Subject: Quadcopter for washing solar panels

Hello,

We wash solar farms under contract and own every machine that we use, so a broken part costs us twice: the repair and the lost day. We need a battery quadcopter that carries its own water and rinses panels from above, where our tractors can't go. We would take 300 a year across our regions.

It must lift 50 L of water and hover for 7 minutes with the tank full, on the packs that we already charge: 66.6 V, 30 Ah, 13.5 kg, 270 x 124 x 345 mm. These plug in downwards; each narrow side has a guide groove, 25 mm wide and 5.5 mm deep, and a 7 mm locking hole near its foot. Ready to fly, it may weigh 120 kg at most. We want at least 9 L/min at 5 MPa at the nozzles, through our quarter-inch quick-plug fan tips. The pilot must be able to change the spray's angle in flight by at least 40 degrees.

It takes off from a 3.6 m square pad. For the road it must pack into 1,350 x 950 x 950 mm. One person does that in a minute, without tools, in yards that slope by up to 10 degrees.

Expect 4,000 flights a year for each machine, in wind up to 10 m/s, with spray, dust and drizzle everywhere. Our crews carry hand tools only. They should be able to change a blade, a motor or a whole arm at the van within half an hour.

We are aiming at 15,000 euros each, without the pack.

You told us that you have lathes, mills, laser cutting, a press brake, tube bending, welding, printing and a small laminating room. Your suppliers cast, forge, extrude, mould plastics and rubber, make circuit boards and finish metal. Use whatever suits.

Regards,
Fleet manager

# The design

## What 50 L asks of the rotors

The dry-mass budget is 54.5 kg with the pack, so it takes off at 104.5 kg. Each rotor carries 104.5 × 9.81 / 4 = 256 N in hover. I size each for 480 N at full thrust, 1.87 times that, to leave room for gusts and steering. At the 110 kg that the pieces now come to, hover takes 270 N and the ratio is 1.78.

The pack holds 66.6 × 30 = 2.0 kWh. If 85 % is used, 7 minutes allow 14.6 kW. A 1,460 mm rotor lifts 265 N at 1,780 rpm and about 15 N m: 15 × 186 = 2.8 kW, or 11.2 kW for four. At 80 % drive efficiency that is 14 kW, and 7.3 minutes.

The rotors stand 1,730 mm apart across and 1,520 mm fore and aft. That leaves about 60 mm between neighbouring tips and covers 3.19 × 2.98 m.

## Choices that shape the aircraft

| Question | Taken | Rejected | Why |
|---|---|---|---|
| Rotor diameter | 1,460 mm | 1,200 mm | Hover power goes with 1/diameter: 17 kW, 6.0 minutes |
| Tank | Dropped between two rails, hung by its shoulders | Slung wholly under the frame | Its top is at about 769 mm and the frame's underside at 567, so the frame would rise by some 202 mm and the packed height would pass 950 |
| Spray | Two nozzles that swing | Fixed bar of six | The angle is fixed, and at equal flow and pressure the tips' bores shrink from 1.1 to 0.64 mm, which clog sooner |
| Frame | Aluminium sheet, box section and bar | Moulded carbon shell | Large moulds and hand lay-up work against the price, and a bent deck can be replaced alone |
| Blades | Moulded nylon | Laid-up carbon | Carbon is stiffer, but 2,400 blades a year plus spares would be laid by hand |

The water's centre is 70 mm ahead of the rotors' middle, and the pack stands 173 mm behind it. Draining the tank shifts 490 N × 0.07 m = 34 N m, only 11 N per rotor.

## Arms that fold and still act as one piece

At full thrust the joint sees 480 N × 0.765 m = 367 N m. The 50 × 46 mm carbon tube has a section modulus of 3,480 mm³, so it carries 96 MPa where it leaves its root.

Each arm folds through 132° on a pin that leans 9°. Rear rotors rise by about 100 mm and front ones drop as far, so the arms of one side pass over each other.

The feet end 437 mm fore and aft of the middle, so that it stands on a slope in any order of folding. With both rear arms folded and the pack out, its centre of mass lies about 285 mm ahead of the middle and 580 mm up. That leaves (437 − 285) / 580 = 0.26, or nearly 15°; feet that end at 368 mm would hold only 8°. Sideways it holds about 15° with one side folded, and 13° while the next arm swings out. A landing at 3 g bends the legs' tubes to at most 135 MPa, and they yield at 240.

An over-centre lever pulls the joint shut with 5 kN. The pull acts 88 mm from the hinge pin and the contact pads lie 32 mm from it, so the pads are pressed with 13.75 kN. They sit 38 mm above and below the tube's axis, so they hold 13.75 × 38 = 522 N m; at the tube's own radius of 25 mm it would be 344. The pin's lean costs part of that on the rear arms. There thrust (480 × sin 9° × 0.765 = 57 N m) and motor torque (27 N m) both try to fold the arm, which takes 84 / 0.032 = 2.6 kN off the pads. They then hold 11.15 × 38 = 424 N m, 15 % more than the 367 N m of full thrust. With a pull of 3.8 kN it would be 296, and one pad would unload at about 85 % of full thrust. At 5 kN the hook is stressed to about 180 MPa, and to some 280 in its inner corner, where 7075-T6 yields at about 460. The hinge pin carries 13.75 − 5 = 8.75 kN and bends to about 600 MPa, so it and the catch pin are hardened. The latch's pivot sees about 220 MPa and is a pin of cold-drawn bar. An eccentric catch pin sets the pull and takes up wear. A ball-lock pin secures the lever and also parks the folded arm.

Inside the frame, 8 mm spring pins carry the moment from block to decks. They stand 45 mm inboard of the joint, where the moment is 480 × 0.81 = 389 N m. With 63 mm between the decks' middles, each deck takes 6.2 kN through two pins: 3.1 kN / (8 × 3 mm) = 129 MPa in bearing. The screws only clamp.

## Rotor drive

The motor drives the rotor directly, so there is no gearbox to wear.

| | Needed | Available |
|---|---|---|
| Torque, hover | 15 N m | 18 N m rated |
| Torque, full thrust | 27 N m | 32 N m peak |
| Speed | 2,400 rpm | about 3,000 rpm unloaded (45 rpm/V × 66.6 V) |

Two sealed 6004 bearings stand 46 mm apart. Rotor wash enters the pod through slots and leaves along the controller's fins.

A blade weighs 0.33 kg with its centre about 290 mm from the shaft. At 2,400 rpm it pulls 6 kN. The eye has (40 − 12) × 12 = 336 mm² left beside its bore, so the mean stress is 18 MPa. A solid 12 mm moulding would risk voids, so the blade is moulded in two shots: a spar, then a skin.

## Water and the swinging head

Two 6 L/min feed pumps lift water to a three-plunger pump of 11 L/min. The two 1.1 mm tips pass that flow at about 6 MPa. One servo turns the left nozzle; toothed sectors with axes 56 mm apart move the right one as its mirror image, through 45°. The servo gives 2 N m rated and 4 peak. The jets point away from the swing axes, so it mainly bends the hoses.

The camera tilts on its own bought gimbal motor.

## Materials and processes at 300 a year

| Pieces | Material | Process, and what it asks |
|---|---|---|
| Decks | 6061-T6, 3 mm | Laser; pin holes drilled in a jig |
| Rails, cross members, corner blocks | 6061-T6 | Sawn stock; crush sleeves round the bolts in box sections |
| Hinge seats, arm roots, hubs, levers | 7075-T6 | Milled |
| Motor mounts, clamp caps | 6061-T6 | Extruded, sawn; constant section along the tube |
| Motor bases, bells | 6061-T6 | Turned |
| Motor shafts, hinge and catch pins, catch rollers | 420 stainless | Turned; the pins and rollers hardened to about 50 HRC |
| Cradle, brackets | 5052-H32, 3 mm | Laser and bend, 3 mm inside radius |
| Legs | 6061-T6 tube, 30 × 1.5 mm | Bent soft, then aged |
| Blades, pod covers, tees | PA6-GF30 | Injection moulded; drafted |
| Nose and tail covers | PC-ABS | Injection moulded, 2.5 mm walls |
| Tank | HDPE, 3 mm | Rotationally moulded; threaded necks welded on |
| Nozzle blocks | 7075-T6 | Milled, hard anodised |

Motor kits, controllers, carbon tubes, bearings, pumps, valve, radars, radio and camera are bought.

## Leads and hoses through moving joints

Hover draws 14,000 / 66.6 = 210 A. The pack drops onto a floating socket, and heavy leads run to a distribution board in the tail. Each arm's two power leads and its bus lead pass through the hinge's bore. Three loose turns in the arm tube pay out as it folds. The tank's two suction hoses have self-sealing couplings. Flexible braided hoses feed the moving nozzles.

## Building and mending it

The lower decks, rails and corner blocks go together first, then the legs, the electronics and the feed pumps. The upper decks close the frame over them, and the cradle with the pressure pump, then the head, are hung below. Arms are built and tested on the bench, then pinned on and plugged in. Covers, tank and pack follow, and blades go on last, after the rotation check.

- **Blade:** four screws release the top plate and both blades.
- **Motor:** the pod's cover, the controller and four screws come off, and the motor lifts out as one unit.
- **Arm:** hinge pin and plugs, with the latch open and the nose and tail covers off. The latch is then set anew for the new arm. Some of its leads must also be drawn out of a rail.

## Check against the request

| Target | Verdict |
|---|---|
| 300 a year | Processes are chosen for it; capacity to be tested |
| 50 L | Met: inside its walls the tank holds about 52 L, 36 below its shoulders and 16 above, and full thrust is 4 × 480 = 1,920 N against a weight of 1,080 N |
| 7 minutes full | To be tested: by the sum above 7.3 at 265 N a rotor (108 kg) and about 7.1 at 110 kg, before the electronics' draw and the weight that eyes and hubs still gain. The sum must be redone with both, and weight must come off if it drops below 7 |
| 120 kg | Met: 104.5 kg by budget. The pieces add up to nearer 57.9 kg dry, and leads and hoses add some 2.5 kg: 110 kg. Over 9 kg are left for the larger eyes and hubs and the blades' holders |
| Existing pack | Grooves met: 260 mm between the guides, for 259 mm across the pack's grooves. Its plug, the exact place of its locking holes and its rating (210 A in hover, 560 A for seconds) must still be asked of the buyer |
| 9 L/min at 5 MPa, own tips | Met by rating, with tips of 1.1 mm bore: 11 L/min at about 6 MPa |
| 40° of spray angle | Met: 45° |
| 3.6 m pad | Met: 3.19 × 2.98 m |
| Packed size | Not met for the road until the blades' holders are designed. With the blades tucked in it measures 1,190 × 810 × 860 mm, within 1,350 × 950 × 950 |
| One person, one minute, no tools | To be tested |
| 10° slope | Met by the sum above, and still to be tested: nearly 15° if both rear arms go first, and at least 13° if one side is folded after the other |
| 4,000 flights a year, 10 m/s wind | Not met yet: the blades' eyes are too weak for lasting full thrust and must be changed as below, then tested |
| Spray, dust, drizzle | To be tested; electronics are sealed, potted or under covers |
| Repairs in half an hour | To be tested |
| 15,000 euros | Not costed, and every piece must be priced before release; stock-section frame, moulded blades and bought drives are chosen for it |

These points are still open:

- The nylon blade's eye has the thinnest fatigue margin. I estimate a peak of 30 to 33 MPa in hover, against 35 to 40 for moist nylon. Full thrust brings 54 to 60, so it must stay brief. The eye must get at least 60 / 35 = 1.7 times its section, and a margin on top, so that full thrust too stays within what moist nylon bears. Width, thickness and bore must grow alike, as width alone hardly relieves the bore's edge; hub and pivots grow with them. Blades need a whirl test, and first mouldings must be cut open to check the bond and to look for voids in the thicker eye.
- Flutter is estimated from 3,000 rpm, against 2,400 used. The whirl test must confirm it on moist blades.
- The motor mount sees a load that swings twice a turn in wind. Its stress under that load must be worked out, and it needs a fatigue test.
- On the rear arms the latch must pull with more than (367 / 0.038 + 2,600) × 32 / 88 = 4.5 kN to keep both pads pressed at full thrust. Its 5 kN make the lever harder to shut: about 160 N by hand, which must be measured. Some 0.05 mm of wear uses up the margin, so the hand force is checked weekly and the pull set anew when it drops. A week's wear must be measured first; if it comes near that, the pads must stand further apart. The joint needs a fatigue test, and the lever must be set correctly.
- Folded blades need loose holders for the road, which are still to be designed: where they grip, and how they go on within the minute.

The model that follows has neither the larger eye, with its hub and pivots, nor the blades' holders yet. Both hold up its release.

design.py (build123d, millimetres) builds the pieces and their assembly, and ends with product, the parts list, where each made piece names the folder of its shop programs. Its other words: bodies: what moves as one, the first standing still; joins: how the copies of a body hold; joints: a tree, each at 0 in the pose drawn; stops: copies that meet at the end of a range; couples: gears, screws, belts and cables; cables: drawn only; order: each copy with the way it comes from, and how far; show: about six seconds of the product at work; carries: the load of its use; yearly: how many are made in a year; spec: the ratings, loads, sizes and flows of such a product; drives: what moves each axis; tools: tool points with their payload; balances: it walks, flies, swims or balances. Part 1 of 5:

FILE: design.py
"""Solar panel washing quadcopter, 50 L: folding arms, drop-in tank and battery, swinging two-nozzle head."""

import math
from functools import cache

from build123d import *


# ---- Layout. The nose points to -y.
ROTOR_X, ROTOR_Y = 865, 760
ARM_Z, ARM_ANGLE, ARM_LENGTH = 600, 37.5, 765  # the length runs from the hinge's joint face to the rotor
CORNERS = [(1, -1), (-1, -1), (1, 1), (-1, 1)]  # front right, front left, rear right, rear left
ROTOR_POSE = [162, 15, -43, 23]
ROTOR_HAND = [-1, 1, 1, -1]  # 1 turns anticlockwise, seen from above
TUBE_D, TUBE_BORE = 50, 46
CLEAR = {3: 3.4, 4: 4.5, 5: 5.5, 6: 6.6, 8: 9}  # clearance holes, ISO 273 medium
CLINCH_HOLE = {4: 5.4, 5: 6.4}  # for self-clinching nuts
PITCH = {3: 0.5, 4: 0.7, 5: 0.8, 6: 1, 8: 1.25, 10: 1.5}
WALL, DRAFT = 2.5, 1  # of the moulded covers
CORNER_R, BOSS_R = 1.5, 0.6  # their inside corners: between walls, and at the roots of bosses and round screw heads
NOTCH_LEAN = 4  # the mould's halves shut on each other along the edge of a cover's notch
RIM_GAP = 0.5  # between the rims of two covers; the stub of a gate stands in it
SHEET, BEND_R = 3, 3  # of the decks and brackets
LEAD_IN, GLUE_GAP, PLAY, RUBBER_GRIP = 0.5, 0.1, 0.04, 1.2
EDGE_BREAK = 0.3  # on the cut edges of the decks and the cradle, which are too large to tumble
WAVE_GAP, DRIVER_HOLE = 0.7, 7  # room for a latch's wave washer, and for a screwdriver

# ---- Frame: two rails, two cross members and four corner blocks between two pairs of decks
FRAME_H, BOX_WALL = 60, 2
FRAME_LOW, FRAME_TOP = ARM_Z - FRAME_H / 2, ARM_Z + FRAME_H / 2
RAIL_X, RAIL_W, RAIL_LENGTH, RAIL_BOLTS = 195, 30, 430, (162, 202)
RAIL_BOLT_X = RAIL_X - 8  # the bolts and pins stand to the inside, and leave a lane 17 wide for the arms' plugs
CROSS_Y, CROSS_W, CROSS_LENGTH, CROSS_BOLT = 252, 20, 250, 105
SLEEVE_D = 7.5  # crush sleeves round the bolts in the box sections
BLOCK_T, BLOCK_W, BLOCK_SCREW, BLOCK_THREAD = 20, 92, 37, 15
FRAME_PIN, PIN_PROUD, BLOCK_PIN, RAIL_PINS = (8, 16), 2, 10, (142, 182)
RAIL_PIN = (FRAME_PIN[0], FRAME_H + 2 * (SHEET + PIN_PROUD))
DECK_INNER = [(125, 240), (176, 189), (176, 130), (210, 130), (210, 185)]  # x, and the distance from the middle along y
UPPER_DECK_EDGE = [(190, 313), (184, 345), (172, 367), (150, 367), (135, 312)]
NOSE_DECK_EDGE = [(184, 313), (184, 342), (140, 408), (80, 445), (36, 445), (36, 402)]
TAIL_DECK_EDGE = [(199, 316), (199, 346), (166, 393), (86, 426), (12, 426), (7, 421)]  # the notch in its middle clears the stub of the cover's gate
DECK_WINDOW, DECK_WINDOW_D = (158, 262), 34  # lightening holes in the upper decks, well aside of the boards
COVER_SCREWS, ANTENNA_AT = [(170, 302), (163, 356)], (168, 329)
WHIP_AT, WHIP_LENGTH, WHIP_WAYS = (232, -220), 125, [(4, 7, -10), (0, 0, -1)]
NOSE_GROMMETS, GROMMET_HOLE, ANTENNA_HOLE = [(-94, -292), (94, -292)], 24, 12
TAIL_GROMMET, TAIL_GROMMET_HOLE = (112, 283), 32  # the pump's plug passes through it
PAD_YS, PAD_LENGTH, FRONT_PAD = (-100, 62), 50, (120, 18)

# ---- Arm hinge. Origin on the tube's axis in the joint face, x outward, y toward the side that it folds to, z along the pin.
HINGE_ROLL, FOLD = 9, 132  # rear arms rise and front arms drop as they fold
# Folded, with its blades tucked in, it measures 1190 x 810 x 860
HINGE_W, HINGE_ROUND, CABLE_BORE, BLOCK_BORE = 62, 8, 40, 36
SEAT_DEPTH, SEAT_BOLTS, SEAT_SINK, SEAT_PIN, SEAT_PIN_Y, BORE_CHAMFER = 35, (45, 34), 24, (4, 12), 26, 1.5
PIN_Y, PIN_D, EAR_R, EAR_FILLET = 45, 10, 10.5, 4.2
LUG_W, BUSH_D, BUSH_LENGTH, BUSH_FLANGE = 32, 12, 12, 1
EAR_FACES = (-LUG_W / 2 - BUSH_FLANGE, LUG_W / 2 + BUSH_FLANGE + 0.3)
ROOT_FLANGE, ROOT_LENGTH, ROOT_D, ROOT_FLOOR, ROOT_BOLT, ROOT_BOLT_HOLE, ROOT_FLAT = 26, 70, 58, 8, 52, 5.1, 28
BUTTRESS_Y, BUTTRESS_W, BUTTRESS_TOP, BUTTRESS_DEPTH, BUTTRESS_FILLET = 13, 18, 43, 16, 8.2
JOINT_PAD, JOINT_PAD_Z, FACE_RELIEF = (16, 8), 38, 0.5
ROOT_LIP = (55, 10)  # the step at the root's mouth: diameter and length
LATCH_PIVOT, CATCH_AT, SAFETY_AT, LATCH_PIN, SAFETY_D = (-15, -43), (13, -43), (-6.5, -52), 10, 5
LATCH_T, CATCH_GAP, LATCH_EARS, LATCH_OPEN, LATCH_TIP = 16, 17.2, 35, 40, (106, -38, 4)
LATCH_GAP, DOWEL_HOLE = LATCH_T + WAVE_GAP, LATCH_PIN + 0.03  # the pivot is bonded in: no pin is pressed into the 7075 ears
# The hook's flat flank rolls over a dead centre on a hardened roller, and stays pressed on it with 760 MPa
PAST_CENTRE, LATCH_GRIP, HOOK_R, HOOK_FLANK, HOOK_BACK = 2, 0.045, 8, 4.5, 14
ROLLER_D, ROLLER_W, ROLLER_BUSH = 20, CATCH_GAP - 0.2, (12, 10, 15)
# The roller runs on the catch pin's eccentric, which is drawn where the hook first grips. It is turned on until the lever shuts with 160 N:
# that takes up 0.25 of play, stretches hook and pins by 0.53, and leaves 0.37 for wear
ECCENTRIC, CATCH_TURN, CATCH_JOURNALS, CATCH_HEAD, CATCH_THREAD = 0.8, -30, (12, 8), (14, 4), 12
PARK_AT = (-25, 38)  # the safety pin goes in here, through the nose of the lug, to hold the arm folded
# A nut and a disc spring draw the hinge pin's shoulder and the lug onto one ear with 3 kN. The 6 N m of drag hold the arm where it is let go
PIN_HEAD, PIN_SHOULDER, PIN_THREAD, HINGE_SPRING = (17, 5), 13, (8, 12), (20, 10.2, 1.6)

# ---- Pod. Origin on the rotor's axis at the height of the tube, x outward.
POD_SPLIT, SHROUD_TOP, SHROUD_HOLE = 35, 56, 102
POD_COVER_TOP = POD_SPLIT - RIM_GAP
POD_RIM = (POD_SPLIT, 7, 88, -112, 51)  # z, middle and radius of the round end, x and half width of the tail
POD_ROWS = [(-44, 36, 38, -76, 22), (-38, 31, 52, -94, 32), (-22, 22, 68, -105, 42), (6, 13, 80, -109, 47.5), POD_RIM]
SHROUD_ROWS = [POD_RIM, (41, 7, 87.8, -111.5, 50), (SHROUD_TOP, 0, 77, -100, 30)]
HUMP_X, HUMP_LENGTH, HUMP_WIDTH, HUMP_TOP, HUMP_DRAFT = -141, 63, 70, 92, 2
LENS_Z, LENS_W, LENS_H, LENS_T, LENS_LAP = 65, 44, 32, 2, 2
LENS_RIM, SHROUD_SEAM = (3, 1.5), (-58, 1.5, 0.6)  # the frame round the lamp: width and height; the seam across the shroud's flanks: x, width and depth
POD_SCREWS, WELL_D = [(60, 0), (-40, 42), (-40, -42)], 9.5
MOUNT_TOP, MOUNT_T, MOUNT_TAIL = 34, 8, 32
CLAMP_FROM, CLAMP_TO, CLAMP_R, CLAMP_W, CLAMP_GAP, CLAMP_LUG, CAP_LUG = -132, -52, 29, 80, 1, 10, 6
MOUNT_COVE, MOUNT_FILLET = 24, 2  # the clamp's square shoulders carry the plate, and run out under it as two gussets
CLAMP_SCREWS = [(x, y) for x in (-122, -64) for y in (-34, 34)]
MOUNT_PIN, MOUNT_PIN_X = (6, 12), -92  # its full diameter passes the tube's wall, and so sets the rotor upright and at its distance
COLLAR_D, COLLAR_LENGTH = 68, 14
LEAD_WINDOW = (-44, 14, 32)  # x, length and width
ESC_FROM, ESC_LENGTH, ESC_WIDTH, ESC_T, ESC_SOCKETS = -24, 74, 54, 30, -28
# The rotor's wash enters at the shroud's slots and leaves along the controller's fins, which stand out of the pod's floor
FIN_X, FIN_LENGTH, FIN_DEPTH, FIN_T, FIN_PITCH, FINS, FIN_WINDOW = 13, 66, 43, 1.2, 6, 8, (70, 50)
AIR_SLOT, AIR_SLOT_X, AIR_SLOT_R, AIR_SLOT_ANGLES = (22, 4.5), 3, 80, (50, 72, 94)
ESC_SCREWS = [(x, y) for x in (-12, 12) for y in (-33, 33)]
LAMP_AT, LAMP_BOARD, LAMP_POSTS = (-110, 0, 59), (40, 52), [(6, -21.5), (6, 21.5)]

# ---- Motor
BEARING_BORE, BEARING_D, BEARING_W, BEARING_ZS = 20, 42, 12, (32, 78)  # 6004-2RS
BASE_PILOT, BASE_FLANGE, BASE_CIRCLE, COLUMN_D, COLUMN_TOP, STATOR_CIRCLE = 48, 86, 73, 60, 92, 51
BASE_TOP, BASE_SINK = MOUNT_TOP + 10, 3.5  # the motor is built on the bench, and screwed on from below as one
PILOT_RELIEF, PILOT_LEAD = 0.3, 0.3  # the pilot stops short of its register's floor, so the base seats on its flange alone
PILOT_END = BEARING_ZS[0] + PILOT_RELIEF
MOTOR_BASE = [(BEARING_D / 2 + LEAD_IN, PILOT_END), (BASE_PILOT / 2 - PILOT_LEAD, PILOT_END), (BASE_PILOT / 2 - 0.02, PILOT_END + PILOT_LEAD), (BASE_PILOT / 2 - 0.02, MOUNT_TOP),
              (BASE_FLANGE / 2, MOUNT_TOP), (BASE_FLANGE / 2, BASE_TOP), (COLUMN_D / 2 - 0.02, BASE_TOP), (COLUMN_D / 2 - 0.02, 91.5), (29.5, COLUMN_TOP), (19, COLUMN_TOP), (19, 90),
              (BEARING_D / 2, 90), (BEARING_D / 2, PILOT_END + LEAD_IN)]
STATOR_D, STATOR_SLOTS, STACK_Z, STACK_H, STATOR_LIP = 138, 36, 66, 24, 3
STATOR_PIN, STATOR_PIN_Z = (4, 12), 84  # two spring pins clock the stator and take its 32 N m, 630 N each; the screws only hold it down
MOTOR_D, RING_BORE, RING_Z, RING_TOP, MAGNETS = 150, 145, 59, 101, 42
# The magnet ring sits 10 deep on the bell's skirt and is screwed to it all round, 75 N across each screw. No glue lies between steel and aluminium.
RING_SCREWS, RING_SCREW_Z, RING_SPOT_FACE, SKIRT_BORE, SKIRT_LOW = 6, 97.5, (6.5, 0.2), 136, 91
BELL_LOW, BELL_TOP, BELL_VENTS, BELL_VENT_D, BELL_VENT_CIRCLE = 102, 112, 6, 24, 104
BELL = [(BEARING_BORE / 2, BELL_LOW), (SKIRT_BORE / 2, BELL_LOW), (SKIRT_BORE / 2, SKIRT_LOW), (72, SKIRT_LOW), (RING_BORE / 2 - 0.03, SKIRT_LOW + LEAD_IN), (RING_BORE / 2 - 0.03, RING_TOP),
        (MOTOR_D / 2, RING_TOP), (MOTOR_D / 2, 103), (72, 106), (38, 106), (32, BELL_TOP), (BEARING_BORE / 2 + LEAD_IN, BELL_TOP), (BEARING_BORE / 2, BELL_TOP - LEAD_IN)]
HUB_PILOT, HUB_REGISTER, SHAFT_END, SHAFT_THREAD, SHAFT_BORE = 26, 4.5, 32.5, 16, (14, 64)
MOTOR_SHAFT = [(0, SHAFT_END), (9.5, SHAFT_END), (10, 33.5), (10, BELL_LOW), (10.025, BELL_LOW + 1), (10.025, BELL_TOP), (HUB_PILOT / 2 - 0.02, BELL_TOP),
               (HUB_PILOT / 2 - 0.02, 115.5), (12.5, 116), (0, 116)]
INNER_SPACER, OUTER_SPACER = (25, 20.1), (41.9, 38)  # outside and bore

# ---- Propeller
HUB_T, HUB_PLATE_T, HUB_CIRCLE, HUB_SCREW_ANGLE, HUB_SINK = 10, 4, 40, 24, 3
POST_X, POST_Y, POST_R, BLADE_SWING = 9, 24, 7, 115  # the posts stop the folded blades
PIVOT_R, LUG_R, LUG_T, LUG_LENGTH, THRUST_T, PIVOT_D = 50, 20, 12, 46, 1, 12
# The root lies between flat washers with 0.2 of play. An O-ring in a groove of the hub, squeezed by a fifth, gives it its friction
RING_BORE_D, RING_CORD, RING_GROOVE, RING_GAP = 24, 3.5, (4.7, 2.6), 0.2
HUB_FACE, HUB_GAP = BELL_TOP + HUB_T, RING_GAP + LUG_T + 2 * THRUST_T
BLADE_Z, HUB_PLATE_Z = HUB_FACE + RING_GAP + THRUST_T + LUG_T / 2, HUB_FACE + HUB_GAP
BLADE_BUSH, LOCK_WASHER = (PIVOT_D - 0.2, 8.1), (13.5, 8.7, 2)
# A rotor lifts 265 N at 1780 rpm and 15 N m, and 480 N at 2400 rpm and 27 N m. Even in wet nylon the blade is free of flutter to 3000 rpm.
# The root rises at the cone angle that it takes in flight.
# The neck starts with the lug's own section and thins into the aerofoil without a step: 480 mm2 at least, centred on the pivot's line of pull.
BLADE_ROWS = [  # from the pivot: x, leading edge, chord, pitch angle, thickness, height, and the share of the lug's square section that is left
    (LUG_LENGTH, LUG_R, 2 * LUG_R, 0, LUG_T, 0, 1), (58, 21, 42, 2, 12, 0.4, 0.92), (80, 24.5, 54, 9, 12, 1.6, 0.55), (105, 29.5, 76, 16, 11.8, 3, 0.18),
    (135, 33, 94, 20, 11.5, 4.5, 0), (175, 34, 95, 18, 11, 6, 0), (240, 33, 88, 15, 10, 7, 0), (320, 31, 79, 13, 9, 6, 0), (400, 28, 69, 11, 7.5, 4, 0),
    (480, 24, 59, 10, 6, 1, 0), (550, 19, 49, 9, 4.8, -3, 0), (610, 10, 39, 8, 3.6, -8, 0), (650, -1, 27, 8, 2.6, -12, 0), (680, -16, 10, 8, 2, -16, 0),
]
BLADE_CHORD = (0, 0.03, 0.1, 0.22, 0.38, 0.58, 0.8, 1)  # shares of the chord that a section is drawn through
# The blade is moulded in two shots of one nylon, a spar and a skin over it, so that no wall is thick enough to leave voids
SPAR_END, SPAR_SHARE, SPAR_INSET = 550, 0.35, 2.5  # the share is of the blade's thickness
SPAR_REACH = (1 - SPAR_INSET / (2 * LUG_R), 0.94, 0.94, 0.9, 0.7, 0.68, 0.65, 0.62, 0.58, 0.54, *[0.5] * 4)  # along each row's chord; in the neck it fills the whole width
SPAR_POINTS = (0, 0.1, 0.28, 0.52, 0.77, 1)  # shares of the spar's width
PIP_D, PIP_ROWS, PIP_CHORD = 2.5, BLADE_ROWS[4:10], (0.1, 0.45)  # pips centre the spar in the second mould, and end flush with the skin

# ---- Tank
TANK_WALL, TANK_ROUND, SHOULDER_Z, NECK_Y = 3, 14, 642, 20
TANK_HEAD = [  # three corners of each facet of the right half
    ((0, NECK_Y, 769), (0, -255, 735), (100, -255, 735)),
    ((0, NECK_Y, 769), (100, NECK_Y, 769), (0, 100, 768)),
    ((198, NECK_Y, 769), (230, NECK_Y, 714), (196, -105, 753)),
    ((198, NECK_Y, 769), (230, NECK_Y, 714), (197, 100, 768)),
    ((196, -105, 753), (230, -135, 695), (112, -255, 735)),
    ((0, -255, 735), (0, -277, 700), (100, -277, 700)),
    ((230, 0, 642), (230, 100, 642), (230, 0, 700)),
    ((230, -135, 642), (230, -135, 695), (135, -277, 642)),
    ((0, -277, 642), (100, -277, 642), (0, -277, 700)),
    ((0, 106, 642), (0, 103, 772), (100, 106, 642)),
    ((0, 0, SHOULDER_Z), (0, 100, SHOULDER_Z), (100, 0, SHOULDER_Z)),
]
TANK_BELLY = [
    ((171, 0, 642), (160, 0, 400), (171, 100, 642)),
    ((160, 0, 400), (140, 0, 280), (160, 100, 400)),
    ((0, -235, 642), (0, -218, 260), (100, -235, 642)),
    ((0, 88, 642), (100, 88, 642), (0, 86, 260)),
    ((171, -178, 642), (116, -235, 642), (160, -172, 400)),
    ((55, NECK_Y, 232), (55, -218, 250), (140, NECK_Y, 272)),
    ((55, NECK_Y, 232), (55, 86, 237), (140, NECK_Y, 272)),
    ((0, NECK_Y, 232), (0, -218, 250), (55, NECK_Y, 232)),
    ((0, NECK_Y, 232), (0, 86, 237), (55, NECK_Y, 232)),
    ((0, 0, 685), (100, 0, 685), (0, 100, 685)),
]
FILLER_AT, FILLER_TILT, VENT_AT, OUTLET_AT = (163.5, NECK_Y, 794), 15, (-102, NECK_Y, 789), (0, NECK_Y, 208)  # middles of the mouths
FILLER_NECK, VENT_NECK, OUTLET_NECK = (120, 82, 72), (60, 40, 52), (60, 40, 42)  # thread, bore, length
FILLER_CAP, VENT_CAP = (140, 18, 104), (76, 18, 48)  # outside, height, length of the grip
NECK_THREAD, NECK_PITCHES, NECK_PILOT = 12, (3, 2, 2), 4  # the threaded rings are spin-welded on
GASKET_T, SEAL_GAP, CAP_SKIRT = 3, 2.2, 12  # a hand-tight cap squeezes its closed-cell EPDM gasket by a quarter; its skirt stays clear of the tank
GASKET_GRIP, FILLER_SEAL, SMALL_SEAL = 0.4, 112, 50  # each gasket sits tight in its cap, behind the thread; their bores
LOCK_Z, LOCK_X, DIMPLE_R = 585, 168.5, 10  # seats of the lock screws' pads
LOCK_SCREW, LOCK_STAND, PAD_SQUEEZE = 50, 2, 0.3  # pressed home, a lock screw's shoulder still stands off its nut
OUTLET_D, OUTLET_FLOOR, OUTLET_PORTS, SENSOR_PORT = 72, 10, [(-10.5, 4), (10.5, 4)], (0, -10.5)

# ---- Nose and tail
NOSE_SPLIT, NOSE_TOP, NOSE_FLOOR, NOSE_BACK, FENDER_TOP, COVER_END, COVER_NOTCH = 612, 716, 546, -283, 654, 315, 637
SHELL_RIM = NOSE_SPLIT - RIM_GAP  # a shadow gap under the cover
NOSE_CROWN = [
    ((0, -465, 612), (92, -465, 612), (0, -461, 661)),
    ((92, -465, 612), (158, -424, 612), (90, -461, 661)),
    ((0, -461, 661), (90, -461, 661), (0, -305, NOSE_TOP)),
    ((90, -461, 661), (156, -420, 645), (106, -305, NOSE_TOP)),
    ((152, -420, 645), (150, -300, FENDER_TOP), (124, -305, 706)),
    ((0, -305, NOSE_TOP), (106, -305, NOSE_TOP), (0, NOSE_BACK - 4, 706)),
    ((0, NOSE_BACK, 612), (0, NOSE_BACK - 4, 706), (100, NOSE_BACK, 612)),
    ((158, -424, 612), (200, -345, 612), (197, -344, FENDER_TOP)),
]
NOSE_FENDERS = [
    ((0, -440, 612), (100, -440, 612), (0, -430, 650)),
    ((92, -465, 612), (158, -424, 612), (90, -461, 661)),
    ((158, -424, 612), (200, -345, 612), (197, -344, FENDER_TOP)),
    ((200, -345, 612), (200, NOSE_BACK, 612), (197, -344, FENDER_TOP)),
    ((0, -425, 638), (100, -425, 638), (0, -368, FENDER_TOP)),
    ((0, 0, FENDER_TOP), (100, 0, FENDER_TOP), (0, 100, FENDER_TOP)),
    ((0, NOSE_BACK, 612), (0, NOSE_BACK - 4, 706), (100, NOSE_BACK, 612)),
]
NOSE_CHIN = [
    ((0, -465, 612), (0, -455, 564), (92, -465, 612)),
    ((92, -465, 612), (88, -455, 564), (158, -424, 612)),
    ((158, -424, 612), (148, -416, 564), (200, -345, 612)),
    ((200, -345, 612), (192, -345, 564), (200, NOSE_BACK, 612)),
    ((0, -455, 564), (0, -395, NOSE_FLOOR), (88, -455, 564)),
    ((0, 0, NOSE_FLOOR), (0, 100, NOSE_FLOOR), (100, 0, NOSE_FLOOR)),
    ((0, -COVER_END, 612), (100, -COVER_END, 612), (0, -COVER_END - 2, NOSE_FLOOR)),
]
TAIL = [
    ((0, 425, FRAME_LOW), (85, 425, FRAME_LOW), (0, 421, 630)),
    ((85, 425, FRAME_LOW), (165, 392, FRAME_LOW), (84, 421, 630)),
    ((165, 392, FRAME_LOW), (198, 345, FRAME_LOW), (195, 344, 660)),
    ((198, 345, FRAME_LOW), (198, 290, FRAME_LOW), (195, 344, 660)),
    ((0, 421, 630), (84, 421, 630), (0, 372, 662)),
    ((0, 0, 662), (100, 0, 662), (0, 100, 662)),
    ((0, 288, FRAME_LOW), (100, 288, FRAME_LOW), (0, 290, 662)),
]
DRAINS = [(90 + 14 * k, 350) for k in range(4)]  # the tail's cover is shut; its deck drains and breathes beside the board
COVER_SEAL, SEAL_YS = (320, 14, 6), (-287, 293)  # foam under the covers' end walls, squeezed by a third
CHIN_SCREWS = [(s * x, y) for x, y in ((46, -385), (155, -334)) for s in (1, -1)]
CAMERA_AT, CAMERA_D, CAMERA_W, CAMERA_SCREWS = (0, -440, 578), 42, 40, [(-22, -388), (22, -388)]
CHIN_BAND = (592, -400, 0.8)  # a raised band round the front of the shell, under its rim: lower edge, ends and height
BEZEL_W, BEZEL_H, BEZEL_T, BEZEL_SCREW = 120, 38, 2, 38

# ---- Electronics on the lower decks
SPACER_H = 8
HUB_BOARD_AT, HUB_BOARD, HUB_BOARD_HOLES = (0, -296), (148, 52), [(-69, 0), (69, 0)]
HUB_PORT_NAMES = [
    ["front left arm", "rear left arm", "flight supply", "rotor bus", "equipment bus", "flow meter", "rear right arm", "front right arm"],
    ["equipment supply", "head driver", "down radar", "front radar", "level sensor", "power module", "pump controller", "battery"],
]
HUB_PORTS = {name: (16 * k - 56, y) for names, y in zip(HUB_PORT_NAMES, (-18, 18)) for k, name in enumerate(names)}
CONTROLLER_AT, CONTROLLER, DAMPER_T = (0, -349), (72, 46, 18), 5
POWER_AT, RADIO_AT, MODULE = (-96, -342), (96, -342), (60, 36, 16)
RTK_AT, RTK = (90, -390), (40, 28, 12)
SUPPLY_AT, SUPPLY = (-142, -292), (40, 28, 14)
BOARD_AT, BOARD, BOARD_T = (0, 358), (124, 112), 2
BOARD_HOLES = [(x, y) for x in (-55, 55) for y in (-52, 52)]
BATTERY_POSTS, POST_BLOCK = [(-16, -30), (16, -30)], (22, 22, 22)
PLUGS = [(side * 50, y) for y in (-4, 27, -32) for side in (1, -1)]  # four arms, the pressure pump, the power module
ARM_PLUG, SMALL_PLUG, PLUG_PIN_X = ((36, 28, 14), 14, 5), ((34, 22, 11), 10.9, 3.8), 37  # body, pitch of the pins, their holes
PLUG_KINDS, FLIGHT_TAP = [ARM_PLUG] * 4 + [SMALL_PLUG] * 2, (-23, 8)
POST_PINS, POST_PIN_D = [(4.2 * (i - 1.5), 4.2 * (k - 1.5)) for i in range(4) for k in range(4)], 2.4

# ---- Battery and pressure pump behind the tank
BATTERY, BATTERY_Y, BATTERY_Z = (270, 124, 345), 173, 380
SOCKET_Y, SOCKET, SOCKET_SCREWS = 266, (84, 38, 32), [(-50, 274), (50, 274)]
CRADLE_Y, CRADLE_W, CRADLE_HALF, CRADLE_FLOOR = 170, 90, 138, 375
CRADLE_PAD, CRADLE_PAD_X, SOCKET_GAP = (30, 44, 5), 115, 1.5  # the battery stands on the pads, not on its socket
GUIDE, GUIDE_Z, GUIDE_SCREW, GUIDE_LEAD = (24, 150, 8), 483, 52, (15, 4)
BATTERY_LOCK, BATTERY_SCREW, SOCKET_PIN_X, SOCKET_FLOAT = (198, 400), 25, 33, 2
BOBBINS, BOBBIN_H = [(x, y) for x in (-110, 110) for y in (140, 200)], 15
PUMP_TOP = CRADLE_FLOOR - 2 * SHEET - BOBBIN_H
PUMP_AT, PUMP_SCREWS, PUMP_ESC_AT = (0, 172, 300), [(x, y) for x in (-30, 30) for y in (148, 196)], (92, 256)
PUMP_FLANGE, PUMP_FLANGE_W, PUMP_BOLT = -50, 96, 40
PUMP_SHAFT, CRANK_D, CRANK_LENGTH, KEY, KEY_AT = 16, 28, 24, (5, 16), (5, -11)  # key DIN 6885: width and length; its floor and middle
PUMP_PLATE = [(-125, 126), (135, 126), (135, 290), (50, 290), (50, 214), (-125, 214)]

# ---- Landing gear
LEG_D, LEG_WALL, LEG_BEND, LEG_SPLAY = 30, 1.5, 60, 10.5
FOOT_X, FOOT_D, FOOT_LENGTH, FOOT_Y = 277, 40, 74, 400  # far enough apart along y to stand on 10 degrees without its battery, in any order of folding
LEG_PATH = [(-262, 545), (-410, 213), (-560, 20), (-330, 20), (-240, 125)]  # y and z of the front half's corners; it kicks outward below the crossbar
SOCKET_DEPTH, SOCKET_BOLT, SOCKET_FLAT, SOCKET_CIRCLE, SOCKET_THREAD = 45, 20, 19, 32, 10.5
LEG_SOCKET = [((LEG_D + 0.2) / 2, SOCKET_DEPTH), ((LEG_D + 0.2) / 2, 1), (16, 0), (18, 0), (26, 50), (26, 84), (0, 84), (0, SOCKET_DEPTH)]
BAR_D, BAR_WALL, BAR_Z, BAR_SHORT = 25, 1.5, 289, 21
TEE_WALL, TEE_LEG, TEE_BAR, TEE_GAP, TEE_SCREWS = 4, 84, 62, 0.6, [(30, 24), (24, -24), (-25, 0)]
BAR_BOLT, BAR_BOLT_SEAT = 46, 16.8  # from the leg's axis, and above the split

# ---- Feed pumps under the nose
FEED_Y, FEED_Z, FEED_X, FEED_BOX = -250, 436, 52, (76, 84, 60)
FEED_SCREWS, METER_SCREWS, BRACKET_SCREWS = [(-24, -28), (24, 28)], [(0, -14), (0, 14)], [(-16, -274), (16, -274)]
LEFT_FEED_SCREWS = [(-x, y) for x, y in FEED_SCREWS]  # the pumps are a handed pair: both take water in below and deliver it above

# ---- Equipment on the front crossbar
PLATE_Z = BAR_Z + BAR_D / 2
PLATE_OUTLINE = [(-150, -352), (-150, -472), (-62, -472), (-62, -420), (132, -420), (132, -352)]
UPSTAND, SADDLE_XS, SADDLE, SADDLE_SCREW = 88, (-132, 116), (46, 29, 16), 18
RADAR_X, RADAR_Y, RADAR_Z, RADAR, RADAR_SCREW = -106, -434, 349, (80, 60, 22), 35
VALVE_AT, VALVE_SCREW, VALVE_PORT_Z = (36, -380), 19, 15

# ---- Swinging head. Origin in the middle of its back, x right, y up
HEAD_AT, HEAD, HEAD_WALL, HEAD_ROOF, LID_T = (28, -394, 239), (118, 72, 24), 3, 10, 2
HEAD_POST_X, HEAD_POST_D = 46, 10
LID_SCREWS = [(-54, 8), (54, 8), (-20, 31), (20, 31)]
AXLE_COVER_AT, AXLE_COVER = (25, -10), (50, 36)  # on the lid, over the end of the right sector's axle
AXLE_COVER_SCREWS = [(x, y) for x in (-21, 21) for y in (-14, 14)]
GEAR_MODULE, GEAR_TEETH, BACKLASH, SECTOR_TEETH, SECTOR_T, SECTOR_Z = 2, 28, 0.2, 7, 5, 10
AXLE_X, AXLE_Y = GEAR_MODULE * GEAR_TEETH / 2, -8
SWING_IN, SWING = 10, 45
SERVO, SERVO_OFFSET, SERVO_SCREW, HORN_CIRCLE = (40, 20, 36), 10, 25, 14
SECTOR_AXLE = [(0, -3), (2.7, -3), (3.015, -2.5), (3.015, 0), (6, 0), (6, 6.9), (3.98, 6.9), (3.98, 20.9), (2.9, 20.9), (2.9, 22.5), (2.4, 23), (0, 23)]
BLOCK_DROP, NOZZLE_BLOCK, BLOCK_EAR, PORT_DROP = 44, (22, 28, 18), 7.5, 8
STEM_HEX, STEM_GRIP, STEM_THREAD, STEM_BORE, STEM_Z = 14, 6, 8, 4, 8
SEAL_RING, ELBOW_THREAD = (13.5, 10.2, 1), 8  # copper ring DIN 7603 A; the studs are as long as DIN 3852-1 has them
STEM_END = [(0, 0), (4.2, 0), (4.2, 2), (5, 2), (5, STEM_THREAD - 0.7), (4.3, STEM_THREAD), (0, STEM_THREAD)]  # M10 x 1 with its relief
COUPLER_LENGTH, TIP_LENGTH, AXLE_SPACER = 22, 12, (12, 8.1)
TIP_BORE = 1.1  # two tips pass 11 L/min at 6 MPa; finer ones raise that, up to the unloader's 15 MPa
DRIVER, DRIVER_Y, DRIVER_SCREW = (34, 56, 24), 4, 16


# ---------------------------------------------------------------- Features
UP = (Align.CENTER, Align.CENTER, Align.MIN)
DOWN = (Align.CENTER, Align.CENTER, Align.MAX)
MIDDLE = [(0, 0)]


def cos(degrees):
    return math.cos(math.radians(degrees))


def sin(degrees):
    return math.sin(math.radians(degrees))


def tan(degrees):
    return math.tan(math.radians(degrees))


def turned(point, degrees):
    return point[0] * cos(degrees) - point[1] * sin(degrees), point[0] * sin(degrees) + point[1] * cos(degrees)


def circle_of(diameter, count, start=0):
    return [turned((diameter / 2, 0), start + 360 * k / count) for k in range(count)]


def both_sides(points):
    return [(side * x, y) for side in (1, -1) for x, y in points]


def level(z):
    return Plane.XY.offset(z)


def underside(z):
    """The plane at height z, facing down, with x kept and y reversed."""
    return Plane((0, 0, z), x_dir=(1, 0, 0), z_dir=(0, 0, -1))


def drill(d, depth, spots=MIDDLE, on=Plane.XY):
    """Holes from the plane down into the piece in hand."""
    with Locations(on), Locations(*spots):
        Cylinder(d / 2, depth, align=DOWN, mode=Mode.SUBTRACT)


def tap(d, depth, spots=MIDDLE, on=Plane.XY, pitch=None):
    """Blind tapped holes: the core hole runs three pitches past the thread."""
    pitch = pitch or PITCH[d]
    drill(d, depth, spots, on)
    drill(round((d - pitch) * 20) / 20, depth + 3 * pitch, spots, on)


def lead_in(d, spots=MIDDLE, on=Plane.XY, size=LEAD_IN):
    with Locations(on), Locations(*spots):
        Cone(d / 2, d / 2 + size, size, align=DOWN, mode=Mode.SUBTRACT)


def stud(d, height, spots=MIDDLE, on=Plane.XY):
    with Locations(on), Locations(*spots):
        Cylinder(d / 2, height, align=UP)


def pad(length, width, height, radius, spots=MIDDLE, on=Plane.XY, mode=Mode.ADD):
    """Blocks with round corners that stand on the plane."""
    with BuildSketch(on) as plan:
        with Locations(*spots):
            RectangleRounded(length, width, radius) if radius else Rectangle(length, width)
    extrude(plan.sketch, amount=height, mode=mode)


def prism(face, height, on=Plane.XY, mode=Mode.ADD, taper=0):
    extrude(on * face, amount=height, dir=on.z_dir, mode=mode, taper=taper)


def belt(*wheels):
    """The face inside a belt laid anticlockwise round circles (x, y, r). r = 0 is a corner, a negative r a hollow."""
    runs = []
    for (ax, ay, ar), (bx, by, br) in zip(wheels, wheels[1:] + wheels[:1]):
        heading = math.atan2(by - ay, bx - ax) - math.asin((br - ar) / math.hypot(bx - ax, by - ay))
        out = Vector(math.sin(heading), -math.cos(heading))
        runs.append((Vector(ax, ay) + out * ar, Vector(bx, by) + out * br, Vector(-out.Y, out.X)))
    edges = []
    for (start, end, way), (following, _, _) in zip(runs, runs[1:] + runs[:1]):
        edges.append(Edge.make_line(start, end))
        if (following - end).length > 1e-6:
            edges.append(Edge.make_tangent_arc(end, way, following))
    return Face(Wire(edges))


def outline(points, radius=0):
    """A polygon with all its corners rounded."""
    area = sum(a[0] * b[1] - b[0] * a[1] for a, b in zip(points, points[1:] + points[:1]))
    face = Face(Wire.make_polygon(points if area > 0 else points[::-1]))
    return face.fillet_2d(radius, face.vertices()) if radius else face


def spin(profile, mode=Mode.ADD):
    """Revolves the (r, z) profile about z."""
    revolve(Plane.XZ * outline(profile), Axis.Z, mode=mode)


def tapered(d, top_d, z, top_z, x=0, y=0):
    return Solid.make_cone(d / 2, top_d / 2, abs(top_z - z), Plane((x, y, z), z_dir=(0, 0, top_z - z)))


def at_height(edges, z):
    """Those of the edges that lie level at that height."""
    return edges.filter_by(lambda edge: all(abs(edge.position_at(share).Z - z) < 0.01 for share in (0, 0.5, 1)))


def bent_strip(corners, width):
    """A strip of sheet along y: corners are (x, z) on its middle surface."""
    with BuildPart() as strip:
        with BuildSketch(Plane.XZ):
            with BuildLine():
                FilletPolyline(*corners, radius=BEND_R + SHEET / 2)
            trace(line_width=SHEET)
        extrude(amount=width / 2, both=True)
    return strip.part


# ---------------------------------------------------------------- Places
def spot(point, way=(0, 0, 1)):
    return Location(Plane(Vector(point), z_dir=Vector(way)))


def at(place, *point):
    return (place * Pos(*point)).position


def way(place, *direction):
    return at(place, *direction) - place.position


def corner_place(sx, sy):
    """At the hinge's joint face, level: x along the arm, y toward the side that it folds to."""
    along = Vector(sx * cos(ARM_ANGLE), sy * sin(ARM_ANGLE))
    return Location(Plane(Vector(sx * ROTOR_X, sy * ROTOR_Y, ARM_Z) - along * ARM_LENGTH, x_dir=along, z_dir=(0, 0, -sx * sy)))


def corner_point(x, y):
    """A point of the rear right corner's frame, in the decks' plan."""
    point = at(corner_place(1, 1), x, y, 0)
    return point.X, point.Y


def leg_place(side):
    """The leg's own plane: x fore and aft, y up from the axis of its feet."""
    return Location(Plane((side * FOOT_X, 0, FOOT_D / 2), x_dir=(0, side, 0), z_dir=(side * cos(LEG_SPLAY), 0, sin(LEG_SPLAY))))


def leg_corners():
    half = [(y, (z - FOOT_D / 2) / cos(LEG_SPLAY)) for y, z in LEG_PATH]
    return half + [(-u, v) for u, v in half[::-1]]


def leg_point(sx, sy, z):
    """Where the upper straight of a leg passes the height z."""
    (top_y, top_z), (knee_y, knee_z) = LEG_PATH[:2]
    return Vector(sx * (FOOT_X - (z - FOOT_D / 2) * tan(LEG_SPLAY)), -sy * (top_y + (knee_y - top_y) * (top_z - z) / (top_z - knee_z)), z)


def leg_way(sx, sy):
    return (leg_point(sx, sy, 1) - leg_point(sx, sy, 0)).normalized()


def socket_place(sx, sy):
    """At the socket's mouth: z up the leg, y level."""
    up = leg_way(sx, sy)
    return Location(Plane(leg_point(sx, sy, LEG_PATH[0][1]) - up * SOCKET_DEPTH, x_dir=Vector(0, 0, 1) - up * up.Z, z_dir=up))


def tee_place(sx, sy, half):
    """x inward along the crossbar, z out of the split: half = 1 is the outer half, -1 the inner."""
    out = Vector(1, 0, 0).cross(leg_way(sx, sy))
    return Location(Plane(leg_point(sx, sy, BAR_Z), x_dir=(-sx, 0, 0), z_dir=out * math.copysign(1, out.Y * sy * half)))


SOCKET_LEAN = math.degrees(math.acos(leg_way(1, 1).Z))
SOCKET_FACE = Plane((0, 0, SOCKET_DEPTH + (FRAME_LOW - SHEET - LEG_PATH[0][1]) / cos(SOCKET_LEAN)), x_dir=(cos(SOCKET_LEAN), 0, -sin(SOCKET_LEAN)), z_dir=(sin(SOCKET_LEAN), 0, cos(SOCKET_LEAN)))
SOCKET_SCREW_SPOTS = [at(socket_place(sx, sy) * Location(SOCKET_FACE), x, y, SHEET) for sx, sy in CORNERS for x, y in circle_of(SOCKET_CIRCLE, 3)]
BAR_Y, BAR_LENGTH = leg_point(1, 1, BAR_Z).Y, round(2 * (leg_point(1, 1, BAR_Z).X - BAR_SHORT))
BAR_HOLE = BAR_BOLT - leg_point(1, 1, BAR_Z).X + BAR_LENGTH / 2
TEE_ANGLE = math.degrees(math.acos(-leg_way(1, 1).X))
FILLER_MOUTH = Plane(FILLER_AT, x_dir=(cos(FILLER_TILT), 0, -sin(FILLER_TILT)), z_dir=(sin(FILLER_TILT), 0, cos(FILLER_TILT)))
VENT_MOUTH, OUTLET_MOUTH = Plane(VENT_AT), Plane(OUTLET_AT, x_dir=(1, 0, 0), z_dir=(0, 0, -1))
NECKS = [(FILLER_MOUTH, FILLER_NECK), (VENT_MOUTH, VENT_NECK), (OUTLET_MOUTH, OUTLET_NECK)]
CHIN_FACE = Plane(NOSE_CHIN[0][1], x_dir=(1, 0, 0), z_dir=Vector(1, 0, 0).cross(Vector(NOSE_CHIN[0][0]) - Vector(NOSE_CHIN[0][1])))
BEZEL_SCREWS = [(side * BEZEL_SCREW, BEZEL_H / 2) for side in (1, -1)]
LENS_FACE = Plane((HUMP_X + (LENS_Z - POD_SPLIT) * tan(HUMP_DRAFT), 0, LENS_Z), x_dir=(0, -1, 0), z_dir=(-cos(HUMP_DRAFT), 0, sin(HUMP_DRAFT)))
CATCH_AXLE = tuple(a + b for a, b in zip(CATCH_AT, turned((0, ECCENTRIC), CATCH_TURN)))
SEAT_HOLES = [(a * SEAT_BOLTS[0] / 2, b * SEAT_BOLTS[1] / 2) for a in (1, -1) for b in (1, -1)]
BLOCK_SCREWS = [(-SEAT_DEPTH - BLOCK_T / 2, side * BLOCK_SCREW) for side in (1, -1)]
BLOCK_PINS, SEAT_PINS = [(-SEAT_DEPTH - BLOCK_T / 2, side * BLOCK_PIN) for side in (1, -1)], both_sides([(SEAT_PIN_Y, 0)])
FRAME_BOLTS = both_sides([(RAIL_BOLT_X, y) for y in RAIL_BOLTS] + [(CROSS_BOLT, CROSS_Y)])
FRAME_PINS, RAIL_PIN_SPOTS = [corner_point(*p) for p in BLOCK_PINS], [(RAIL_BOLT_X, y) for y in RAIL_PINS]  # at the rear right corner
BASE_SCREWS, STATOR_PINS = circle_of(BASE_CIRCLE, 4, 45), circle_of(STATOR_CIRCLE, 3, 60)[:2]
RING_SEATS = [Plane((x, y, RING_SCREW_Z), z_dir=(x, y, 0)) for x, y in circle_of(MOTOR_D - 2 * RING_SPOT_FACE[1], RING_SCREWS)]
HUB_SCREWS = [turned((HUB_CIRCLE / 2, 0), half + side * HUB_SCREW_ANGLE) for half in (0, 180) for side in (1, -1)]
PIVOTS, HUB_POSTS = [(PIVOT_R, 0), (-PIVOT_R, 0)], [(0, POST_Y), (0, -POST_Y)]


# ---------------------------------------------------------------- Outer forms
def faceted(facets, inside, inset=0.0):
    """A convex body, symmetric about x = 0, that the facets bound round the point inside."""
    with BuildPart() as body:
        with Locations(inside):
            Box(900, 900, 900)
        for corners in facets:
            for side in (1, -1):
                a, b, c = (Vector(side * x, y, z) for x, y, z in corners)
                normal = (b - a).cross(c - a).normalized()
                normal *= math.copysign(1, normal.dot(a - Vector(inside)))
                if side > 0 or abs(normal.X) > 1e-6:
                    split(bisect_by=Plane(a - normal * inset, z_dir=normal), keep=Keep.BOTTOM)
    return body.part


@cache
def tank_form(inset=0.0):
    """The tank with the three bosses for its necks shut, as it leaves the mould."""
    with BuildPart() as form:
        for facets, inside in ((TANK_HEAD, (0, -60, 690)), (TANK_BELLY, (0, -60, 450))):
            add(faceted(facets, inside, TANK_ROUND).solid().offset_3d([], TANK_ROUND - inset))
        shoulder = form.faces().filter_by(Plane.XY).sort_by(Axis.Z)[0]
        fillet(shoulder.inner_wires()[0].edges(), TANK_WALL + inset)
        for mouth, (d, _, length) in NECKS:
            stud(d - 2 * inset, length - NECK_THREAD - inset, on=mouth.offset(-length))
            fillet(form.edges(Select.NEW), 1 + inset)
            if inset:
                fillet(form.edges().filter_by(mouth).sort_by_distance(mouth.origin)[0], inset)
        with Locations((LOCK_X, NECK_Y, LOCK_Z), (-LOCK_X, NECK_Y, LOCK_Z)):
            Sphere(DIMPLE_R + inset, rotation=(0, 90, 0), mode=Mode.SUBTRACT)
    return form.part


@cache
def nose_cover_form(inset=0.0):
    with BuildPart() as form:
        add(faceted(NOSE_CROWN, (0, -360, 640), inset))
        add(faceted(NOSE_FENDERS, (0, -360, 630), inset))
        split(bisect_by=level(NOSE_SPLIT), keep=Keep.TOP)
    return form.part


@cache
def nose_shell_form(inset=0.0):
    with BuildPart() as form:
        add(faceted(NOSE_CHIN, (0, -360, 590), inset))
        split(bisect_by=level(SHELL_RIM), keep=Keep.BOTTOM)
    return form.part


@cache
def tail_cover_form(inset=0.0):
    with BuildPart() as form:
        add(faceted(TAIL, (0, 350, 610), inset))
        split(bisect_by=level(FRAME_LOW), keep=Keep.TOP)
    return form.part


def cover_room(form, rim):
    """The room inside a faceted cover that is open at the height rim, with its corners rounded."""
    with BuildPart() as room:
        add(form(WALL))
        fillet([edge for edge in room.edges() - at_height(room.edges(), rim) if not edge.is_interior], CORNER_R)
    return room.part


def egg(z, middle, radius, tail, half, inset=0.0):
    """The pod's outline at one height: a round end, two straight flanks and a tail with round corners."""
    corner = 10
    return Pos(0, 0, z) * belt((middle, 0, radius - inset), (tail + corner, half - corner, corner - inset), (tail + corner, corner - half, corner - inset)).outer_wire()


@cache
def pod_cover_form(inset=0.0):
    floor, chine, *rows = POD_ROWS
    return Solid.make_loft([egg(floor[0] + inset, *floor[1:], inset * 0.2), egg(chine[0] + inset * 0.8, *chine[1:], inset * 0.6), *(egg(*row, inset) for row in rows)])


@cache
def shroud_form(inset=0.0):
    """The hump's foot is rounded outside, and the knee and the top's edge inside."""
    rim, knee, top = SHROUD_ROWS
    with BuildPart() as hump:
        with BuildSketch(level(POD_SPLIT)):
            with Locations((HUMP_X + HUMP_LENGTH / 2, 0)):
                RectangleRounded(HUMP_LENGTH - 2 * inset, HUMP_WIDTH - 2 * inset, 9 - inset)
        extrude(amount=HUMP_TOP - POD_SPLIT - inset, taper=HUMP_DRAFT)
        fillet(hump.edges().group_by(Axis.Z)[-1], 6 - inset)
    with BuildPart() as form:
        add(Solid.make_loft([egg(*rim, inset), egg(knee[0] - inset * 0.4, *knee[1:], inset), egg(top[0] - inset, *top[1:], inset * 0.5)], ruled=True))
        if inset == WALL:
            fillet(at_height(form.edges(), knee[0] - inset * 0.4) + at_height(form.edges(), top[0] - inset), CORNER_R)
        add(hump.part)
        if not inset:
            fillet(form.edges(Select.NEW), CORNER_R)
    return form.part


def camber(row, hand, u):
    """The point of a blade section's middle line at the share u of its chord, and half the thickness there."""
    x, lead, chord, pitch, thick, height, square = row
    y = lead - u * chord * cos(pitch)
    rise = height + y * tan(pitch) + min(pitch, 8) / 50 * chord * u * (1 - u)
    foil = 0.5 + (thick / 2 - 0.5) * 3.5 * math.sqrt(u) * (1 - u) ** 2
    return Vector(x, hand * y, rise), foil + square * (thick / 2 - foil)


def aerofoil(row, hand, chord=BLADE_CHORD, share=1):
    """Both edges are drafted from the middle line."""
    line = [camber(row, hand, u) for u in chord]
    leans = [-hand * tan(DRAFT), *[0] * (len(line) - 2), hand * tan(DRAFT)]
    back, face = ([p + Vector(0, lean, side) * share * half for (p, half), lean in zip(line, leans)] for side in (1, -1))
    steps, (nose, _), (tail, _) = list(range(len(back))), line[0], line[-1]
    return Wire([Edge.make_spline(back, parameters=steps), Edge.make_line(back[-1], tail), Edge.make_line(tail, face[-1]),
                 Edge.make_spline(face[::-1], parameters=steps), Edge.make_line(face[0], nose), Edge.make_line(nose, back[0])])


# ---------------------------------------------------------------- Frame
def box_tube(width, length, bolts, x=0):
    """Aluminium box section along y. The upper holes for its bolts let the crush sleeves in."""
    holes = [(x, side * y) for y in bolts for side in (1, -1)]
    with BuildPart() as tube:
        with BuildSketch(Plane.XZ):
            RectangleRounded(width, FRAME_H, BOX_WALL + 0.5)
            RectangleRounded(width - 2 * BOX_WALL, FRAME_H - 2 * BOX_WALL, 0.5, mode=Mode.SUBTRACT)
        extrude(amount=length / 2, both=True)
        drill(CLEAR[5], FRAME_H, holes, level(FRAME_H / 2))
        drill(SLEEVE_D + 0.3, BOX_WALL, holes, level(FRAME_H / 2))
    return tube.part

def make_rail():
    """Its +x side faces outward on the right; the left one is turned end for end, so the lock holes come in pairs."""
    locks, flank = [(side * NECK_Y, LOCK_Z - ARM_Z) for side in (1, -1)], Plane.YZ.offset(RAIL_W / 2)
    with BuildPart() as rail:
        add(box_tube(RAIL_W, RAIL_LENGTH, RAIL_BOLTS, RAIL_BOLT_X - RAIL_X))
        drill(FRAME_PIN[0], FRAME_H, [(RAIL_BOLT_X - RAIL_X, side * y) for y in RAIL_PINS for side in (1, -1)], level(FRAME_H / 2))
        drill(CLEAR[6], RAIL_W, locks, flank)
        drill(9, BOX_WALL, locks, flank)  # M6 rivet nut
    return rail.part


def make_cross_member():
    return box_tube(CROSS_W, CROSS_LENGTH, [CROSS_BOLT])


def make_crush_sleeve():
    return sleeve(SLEEVE_D, CLEAR[5], FRAME_H - BOX_WALL)


def corner_block(roll):
    face = Plane.YZ.offset(-SEAT_DEPTH)
    with BuildPart() as block:
        pad(BLOCK_T, BLOCK_W, FRAME_H, 0, [(-SEAT_DEPTH - BLOCK_T / 2, 0)], level(-FRAME_H / 2))
        drill(BLOCK_BORE, BLOCK_T, on=face)
        drill(6, BLOCK_T, [turned(p, roll) for p in SEAT_HOLES], face)
        drill(SEAT_PIN[0], SEAT_PIN[1] / 2 + 1, [turned(p, roll) for p in SEAT_PINS], face)
        for end in (level(FRAME_H / 2), underside(-FRAME_H / 2)):
            tap(6, BLOCK_THREAD, BLOCK_SCREWS, end)
            drill(FRAME_PIN[0], FRAME_PIN[1] - SHEET - PIN_PROUD, BLOCK_PINS, end)
    return block.part


def make_right_corner_block():
    return corner_block(-HINGE_ROLL)


def make_left_corner_block():
    return corner_block(HINGE_ROLL)


def deck(sy, edge):
    """A deck at the front (sy = -1) or rear end of the frame, with the holes for rails, cross member and corner blocks."""
    half = DECK_INNER + [corner_point(-SEAT_DEPTH - 1, side * BLOCK_W / 2) for side in (1, -1)] + edge
    with BuildPart() as plate:
        prism(outline([(x, sy * y) for x, y in half] + [(-x, sy * y) for x, y in half[::-1]], 3), SHEET)
        drill(CLEAR[5], SHEET, [(x, sy * y) for x, y in FRAME_BOLTS], level(SHEET))
        drill(FRAME_PIN[0], SHEET, [(x, sy * y) for x, y in both_sides(FRAME_PINS + RAIL_PIN_SPOTS)], level(SHEET))
        drill(CLEAR[6], SHEET, [(x, sy * y) for x, y in both_sides([corner_point(*p) for p in BLOCK_SCREWS])], level(SHEET))
    return plate.part


def upper_deck(sy, below):
    """Its small holes lie under the cover, and let a driver reach the screws below."""
    top = level(SHEET)
    with BuildPart() as plate:
        add(deck(sy, UPPER_DECK_EDGE))
        for d, spots in ((CLINCH_HOLE[4], COVER_SCREWS), (DECK_WINDOW_D, [DECK_WINDOW])):
            drill(d, SHEET, [(x, sy * y) for x, y in both_sides(spots)], top)
        drill(DRIVER_HOLE, SHEET, both_sides(below), top)
    return plate.part


def make_front_upper_deck():
    with BuildPart() as plate:
        add(upper_deck(-1, [moved(HUB_BOARD_HOLES, HUB_BOARD_AT)[1], CHIN_SCREWS[2]]))
        drill(ANTENNA_HOLE, SHEET, [(x, -y) for x, y in both_sides([ANTENNA_AT])], level(SHEET))
    return plate.part


def make_upper_deck():
    """The rear one; the battery's socket covers its window."""
    with BuildPart() as plate:
        add(upper_deck(1, [moved(BOARD_HOLES, BOARD_AT)[2]]))
        drill(CLINCH_HOLE[4], SHEET, SOCKET_SCREWS, level(SHEET))
        pad(56, 18, SHEET, 8, [(0, SOCKET_SCREWS[0][1])], mode=Mode.SUBTRACT)
    return plate.part


def make_cover_seal():
    with BuildPart() as strip:
        pad(*COVER_SEAL, 2)
    return strip.part


def module_screws(place, size):
    return [(place[0] + side * (size[0] / 2 + 4), place[1]) for side in (1, -1)]


def moved(spots, by):
    return [(x + by[0], y + by[1]) for x, y in spots]


MODULE_SCREWS = module_screws(POWER_AT, MODULE) + module_screws(RADIO_AT, MODULE) + both_sides(module_screws(RTK_AT, RTK)) + module_screws(SUPPLY_AT, SUPPLY)


def make_nose_deck():
    top = level(SHEET)
    with BuildPart() as plate:
        add(deck(-1, NOSE_DECK_EDGE))
        drill(CLEAR[5], SHEET, [(p.X, p.Y) for p in SOCKET_SCREW_SPOTS if p.Y < 0], top)
        drill(3, SHEET, MODULE_SCREWS + CAMERA_SCREWS + moved(HUB_BOARD_HOLES, HUB_BOARD_AT), top)
        drill(4, SHEET, CHIN_SCREWS, top)
        drill(CLINCH_HOLE[5], SHEET, BRACKET_SCREWS, top)
        drill(CLEAR[6], SHEET, both_sides([WHIP_AT]), top)
        drill(GROMMET_HOLE, SHEET, NOSE_GROMMETS, top)
    return plate.part


def make_tail_deck():
    top = level(SHEET)
    with BuildPart() as plate:
        add(deck(1, TAIL_DECK_EDGE))
        drill(CLEAR[5], SHEET, [(p.X, p.Y) for p in SOCKET_SCREW_SPOTS if p.Y > 0], top)
        drill(3, SHEET, moved(BOARD_HOLES, BOARD_AT), top)
        drill(TAIL_GROMMET_HOLE, SHEET, [TAIL_GROMMET], top)
        with BuildSketch(), Locations(*both_sides(DRAINS)):
            SlotOverall(50, 4, rotation=90)
        extrude(amount=SHEET, mode=Mode.SUBTRACT)
    return plate.part


def make_tank_pad():
    with BuildPart() as block:
        pad(RAIL_W - 6, PAD_LENGTH, SHOULDER_Z - FRAME_TOP, 4)
    return block.part


def make_front_tank_pad():
    with BuildPart() as block:
        pad(*FRONT_PAD, SHOULDER_Z - FRAME_TOP - SHEET, 4)
    return block.part


# ---------------------------------------------------------------- Arm hinge
def hinge_section():
    half = HINGE_W / 2
    return belt((half, -half, 0), (half, half, 0), (HINGE_ROUND - half, half - HINGE_ROUND, HINGE_ROUND), (HINGE_ROUND - half, HINGE_ROUND - half, HINGE_ROUND))


def ear_hollow(side, face=0):
    """The fillet between the face at that x and an ear that overhangs it on that side."""
    x = face + side * EAR_FILLET
    return x, PIN_Y - math.sqrt((EAR_R + EAR_FILLET) ** 2 - x**2) - 0.01, -EAR_FILLET


def buttresses(start):
    """One above the tube and one below, so that the same piece serves either way up."""
    half, foot, flank = HINGE_W / 2, BUTTRESS_W / 2 + BUTTRESS_FILLET, BUTTRESS_W / 2 - 3
    right = [(foot + 0.5, half - 1, 0), (foot + 0.5, half, 0), (foot, half + BUTTRESS_FILLET, -BUTTRESS_FILLET), (flank, BUTTRESS_TOP - 3, 3)]
    section = belt(*right, *((-y, z, r) for y, z, r in right[::-1]))
    for turn in (0, 180):
        prism(Pos(BUTTRESS_Y, 0) * Rot(0, 0, turn) * section, BUTTRESS_DEPTH, Plane.YZ.offset(start))


def make_hinge_seat():
    half, face = HINGE_W / 2, Plane.YZ.offset(-FACE_RELIEF)
    ear = belt((-SEAT_DEPTH, 0, 0), (-FACE_RELIEF, 0, 0), ear_hollow(1, -FACE_RELIEF), (0, PIN_Y, EAR_R), (*PARK_AT, PARK_AT[1] - half), (-SEAT_DEPTH, half, 0))
    fork = belt((-SEAT_DEPTH, -half, 0), (*LATCH_PIVOT, LATCH_PIN + 1), (*SAFETY_AT, 6), (-FACE_RELIEF, -half, 0))
    with BuildPart() as seat:
        prism(hinge_section(), SEAT_DEPTH - FACE_RELIEF, Plane.YZ.offset(-SEAT_DEPTH))
        buttresses(-FACE_RELIEF - BUTTRESS_DEPTH)
        pad(*JOINT_PAD, FACE_RELIEF, 2, [(BUTTRESS_Y, side * JOINT_PAD_Z) for side in (1, -1)], face)
        for z, top in ((-half, EAR_FACES[0]), (EAR_FACES[1], half)):
            prism(ear, top - z, level(z))
        for z in (-LATCH_EARS / 2, LATCH_GAP / 2):
            prism(fork, (LATCH_EARS - LATCH_GAP) / 2, level(z))
        drill(CABLE_BORE, SEAT_DEPTH, on=face)
        lead_in(CABLE_BORE, on=face, size=BORE_CHAMFER)
        drill(SEAT_PIN[0], SEAT_PIN[1] / 2 + 1, SEAT_PINS, Plane.YZ.offset(SEAT_PIN[1] / 2 + 1 - SEAT_DEPTH))
        drill(CLEAR[6], SEAT_DEPTH, SEAT_HOLES, face)
        drill(11, SEAT_SINK - FACE_RELIEF, SEAT_HOLES, face)
        for d, centre in ((PIN_D, (0, PIN_Y)), (DOWEL_HOLE, LATCH_PIVOT), (SAFETY_D + 0.1, SAFETY_AT)):
            drill(d, HINGE_W, [centre], level(half))
        drill(PIN_SHOULDER, half, [(0, PIN_Y)], level(half))
        lead_in(PIN_SHOULDER, [(0, PIN_Y)], level(half))
        drill(SAFETY_D + 0.1, half, [PARK_AT], level(half))
        for side in (1, -1):
            lead_in(DOWEL_HOLE, on=Plane((*LATCH_PIVOT, side * LATCH_EARS / 2), z_dir=(0, 0, side)))
    return seat.part
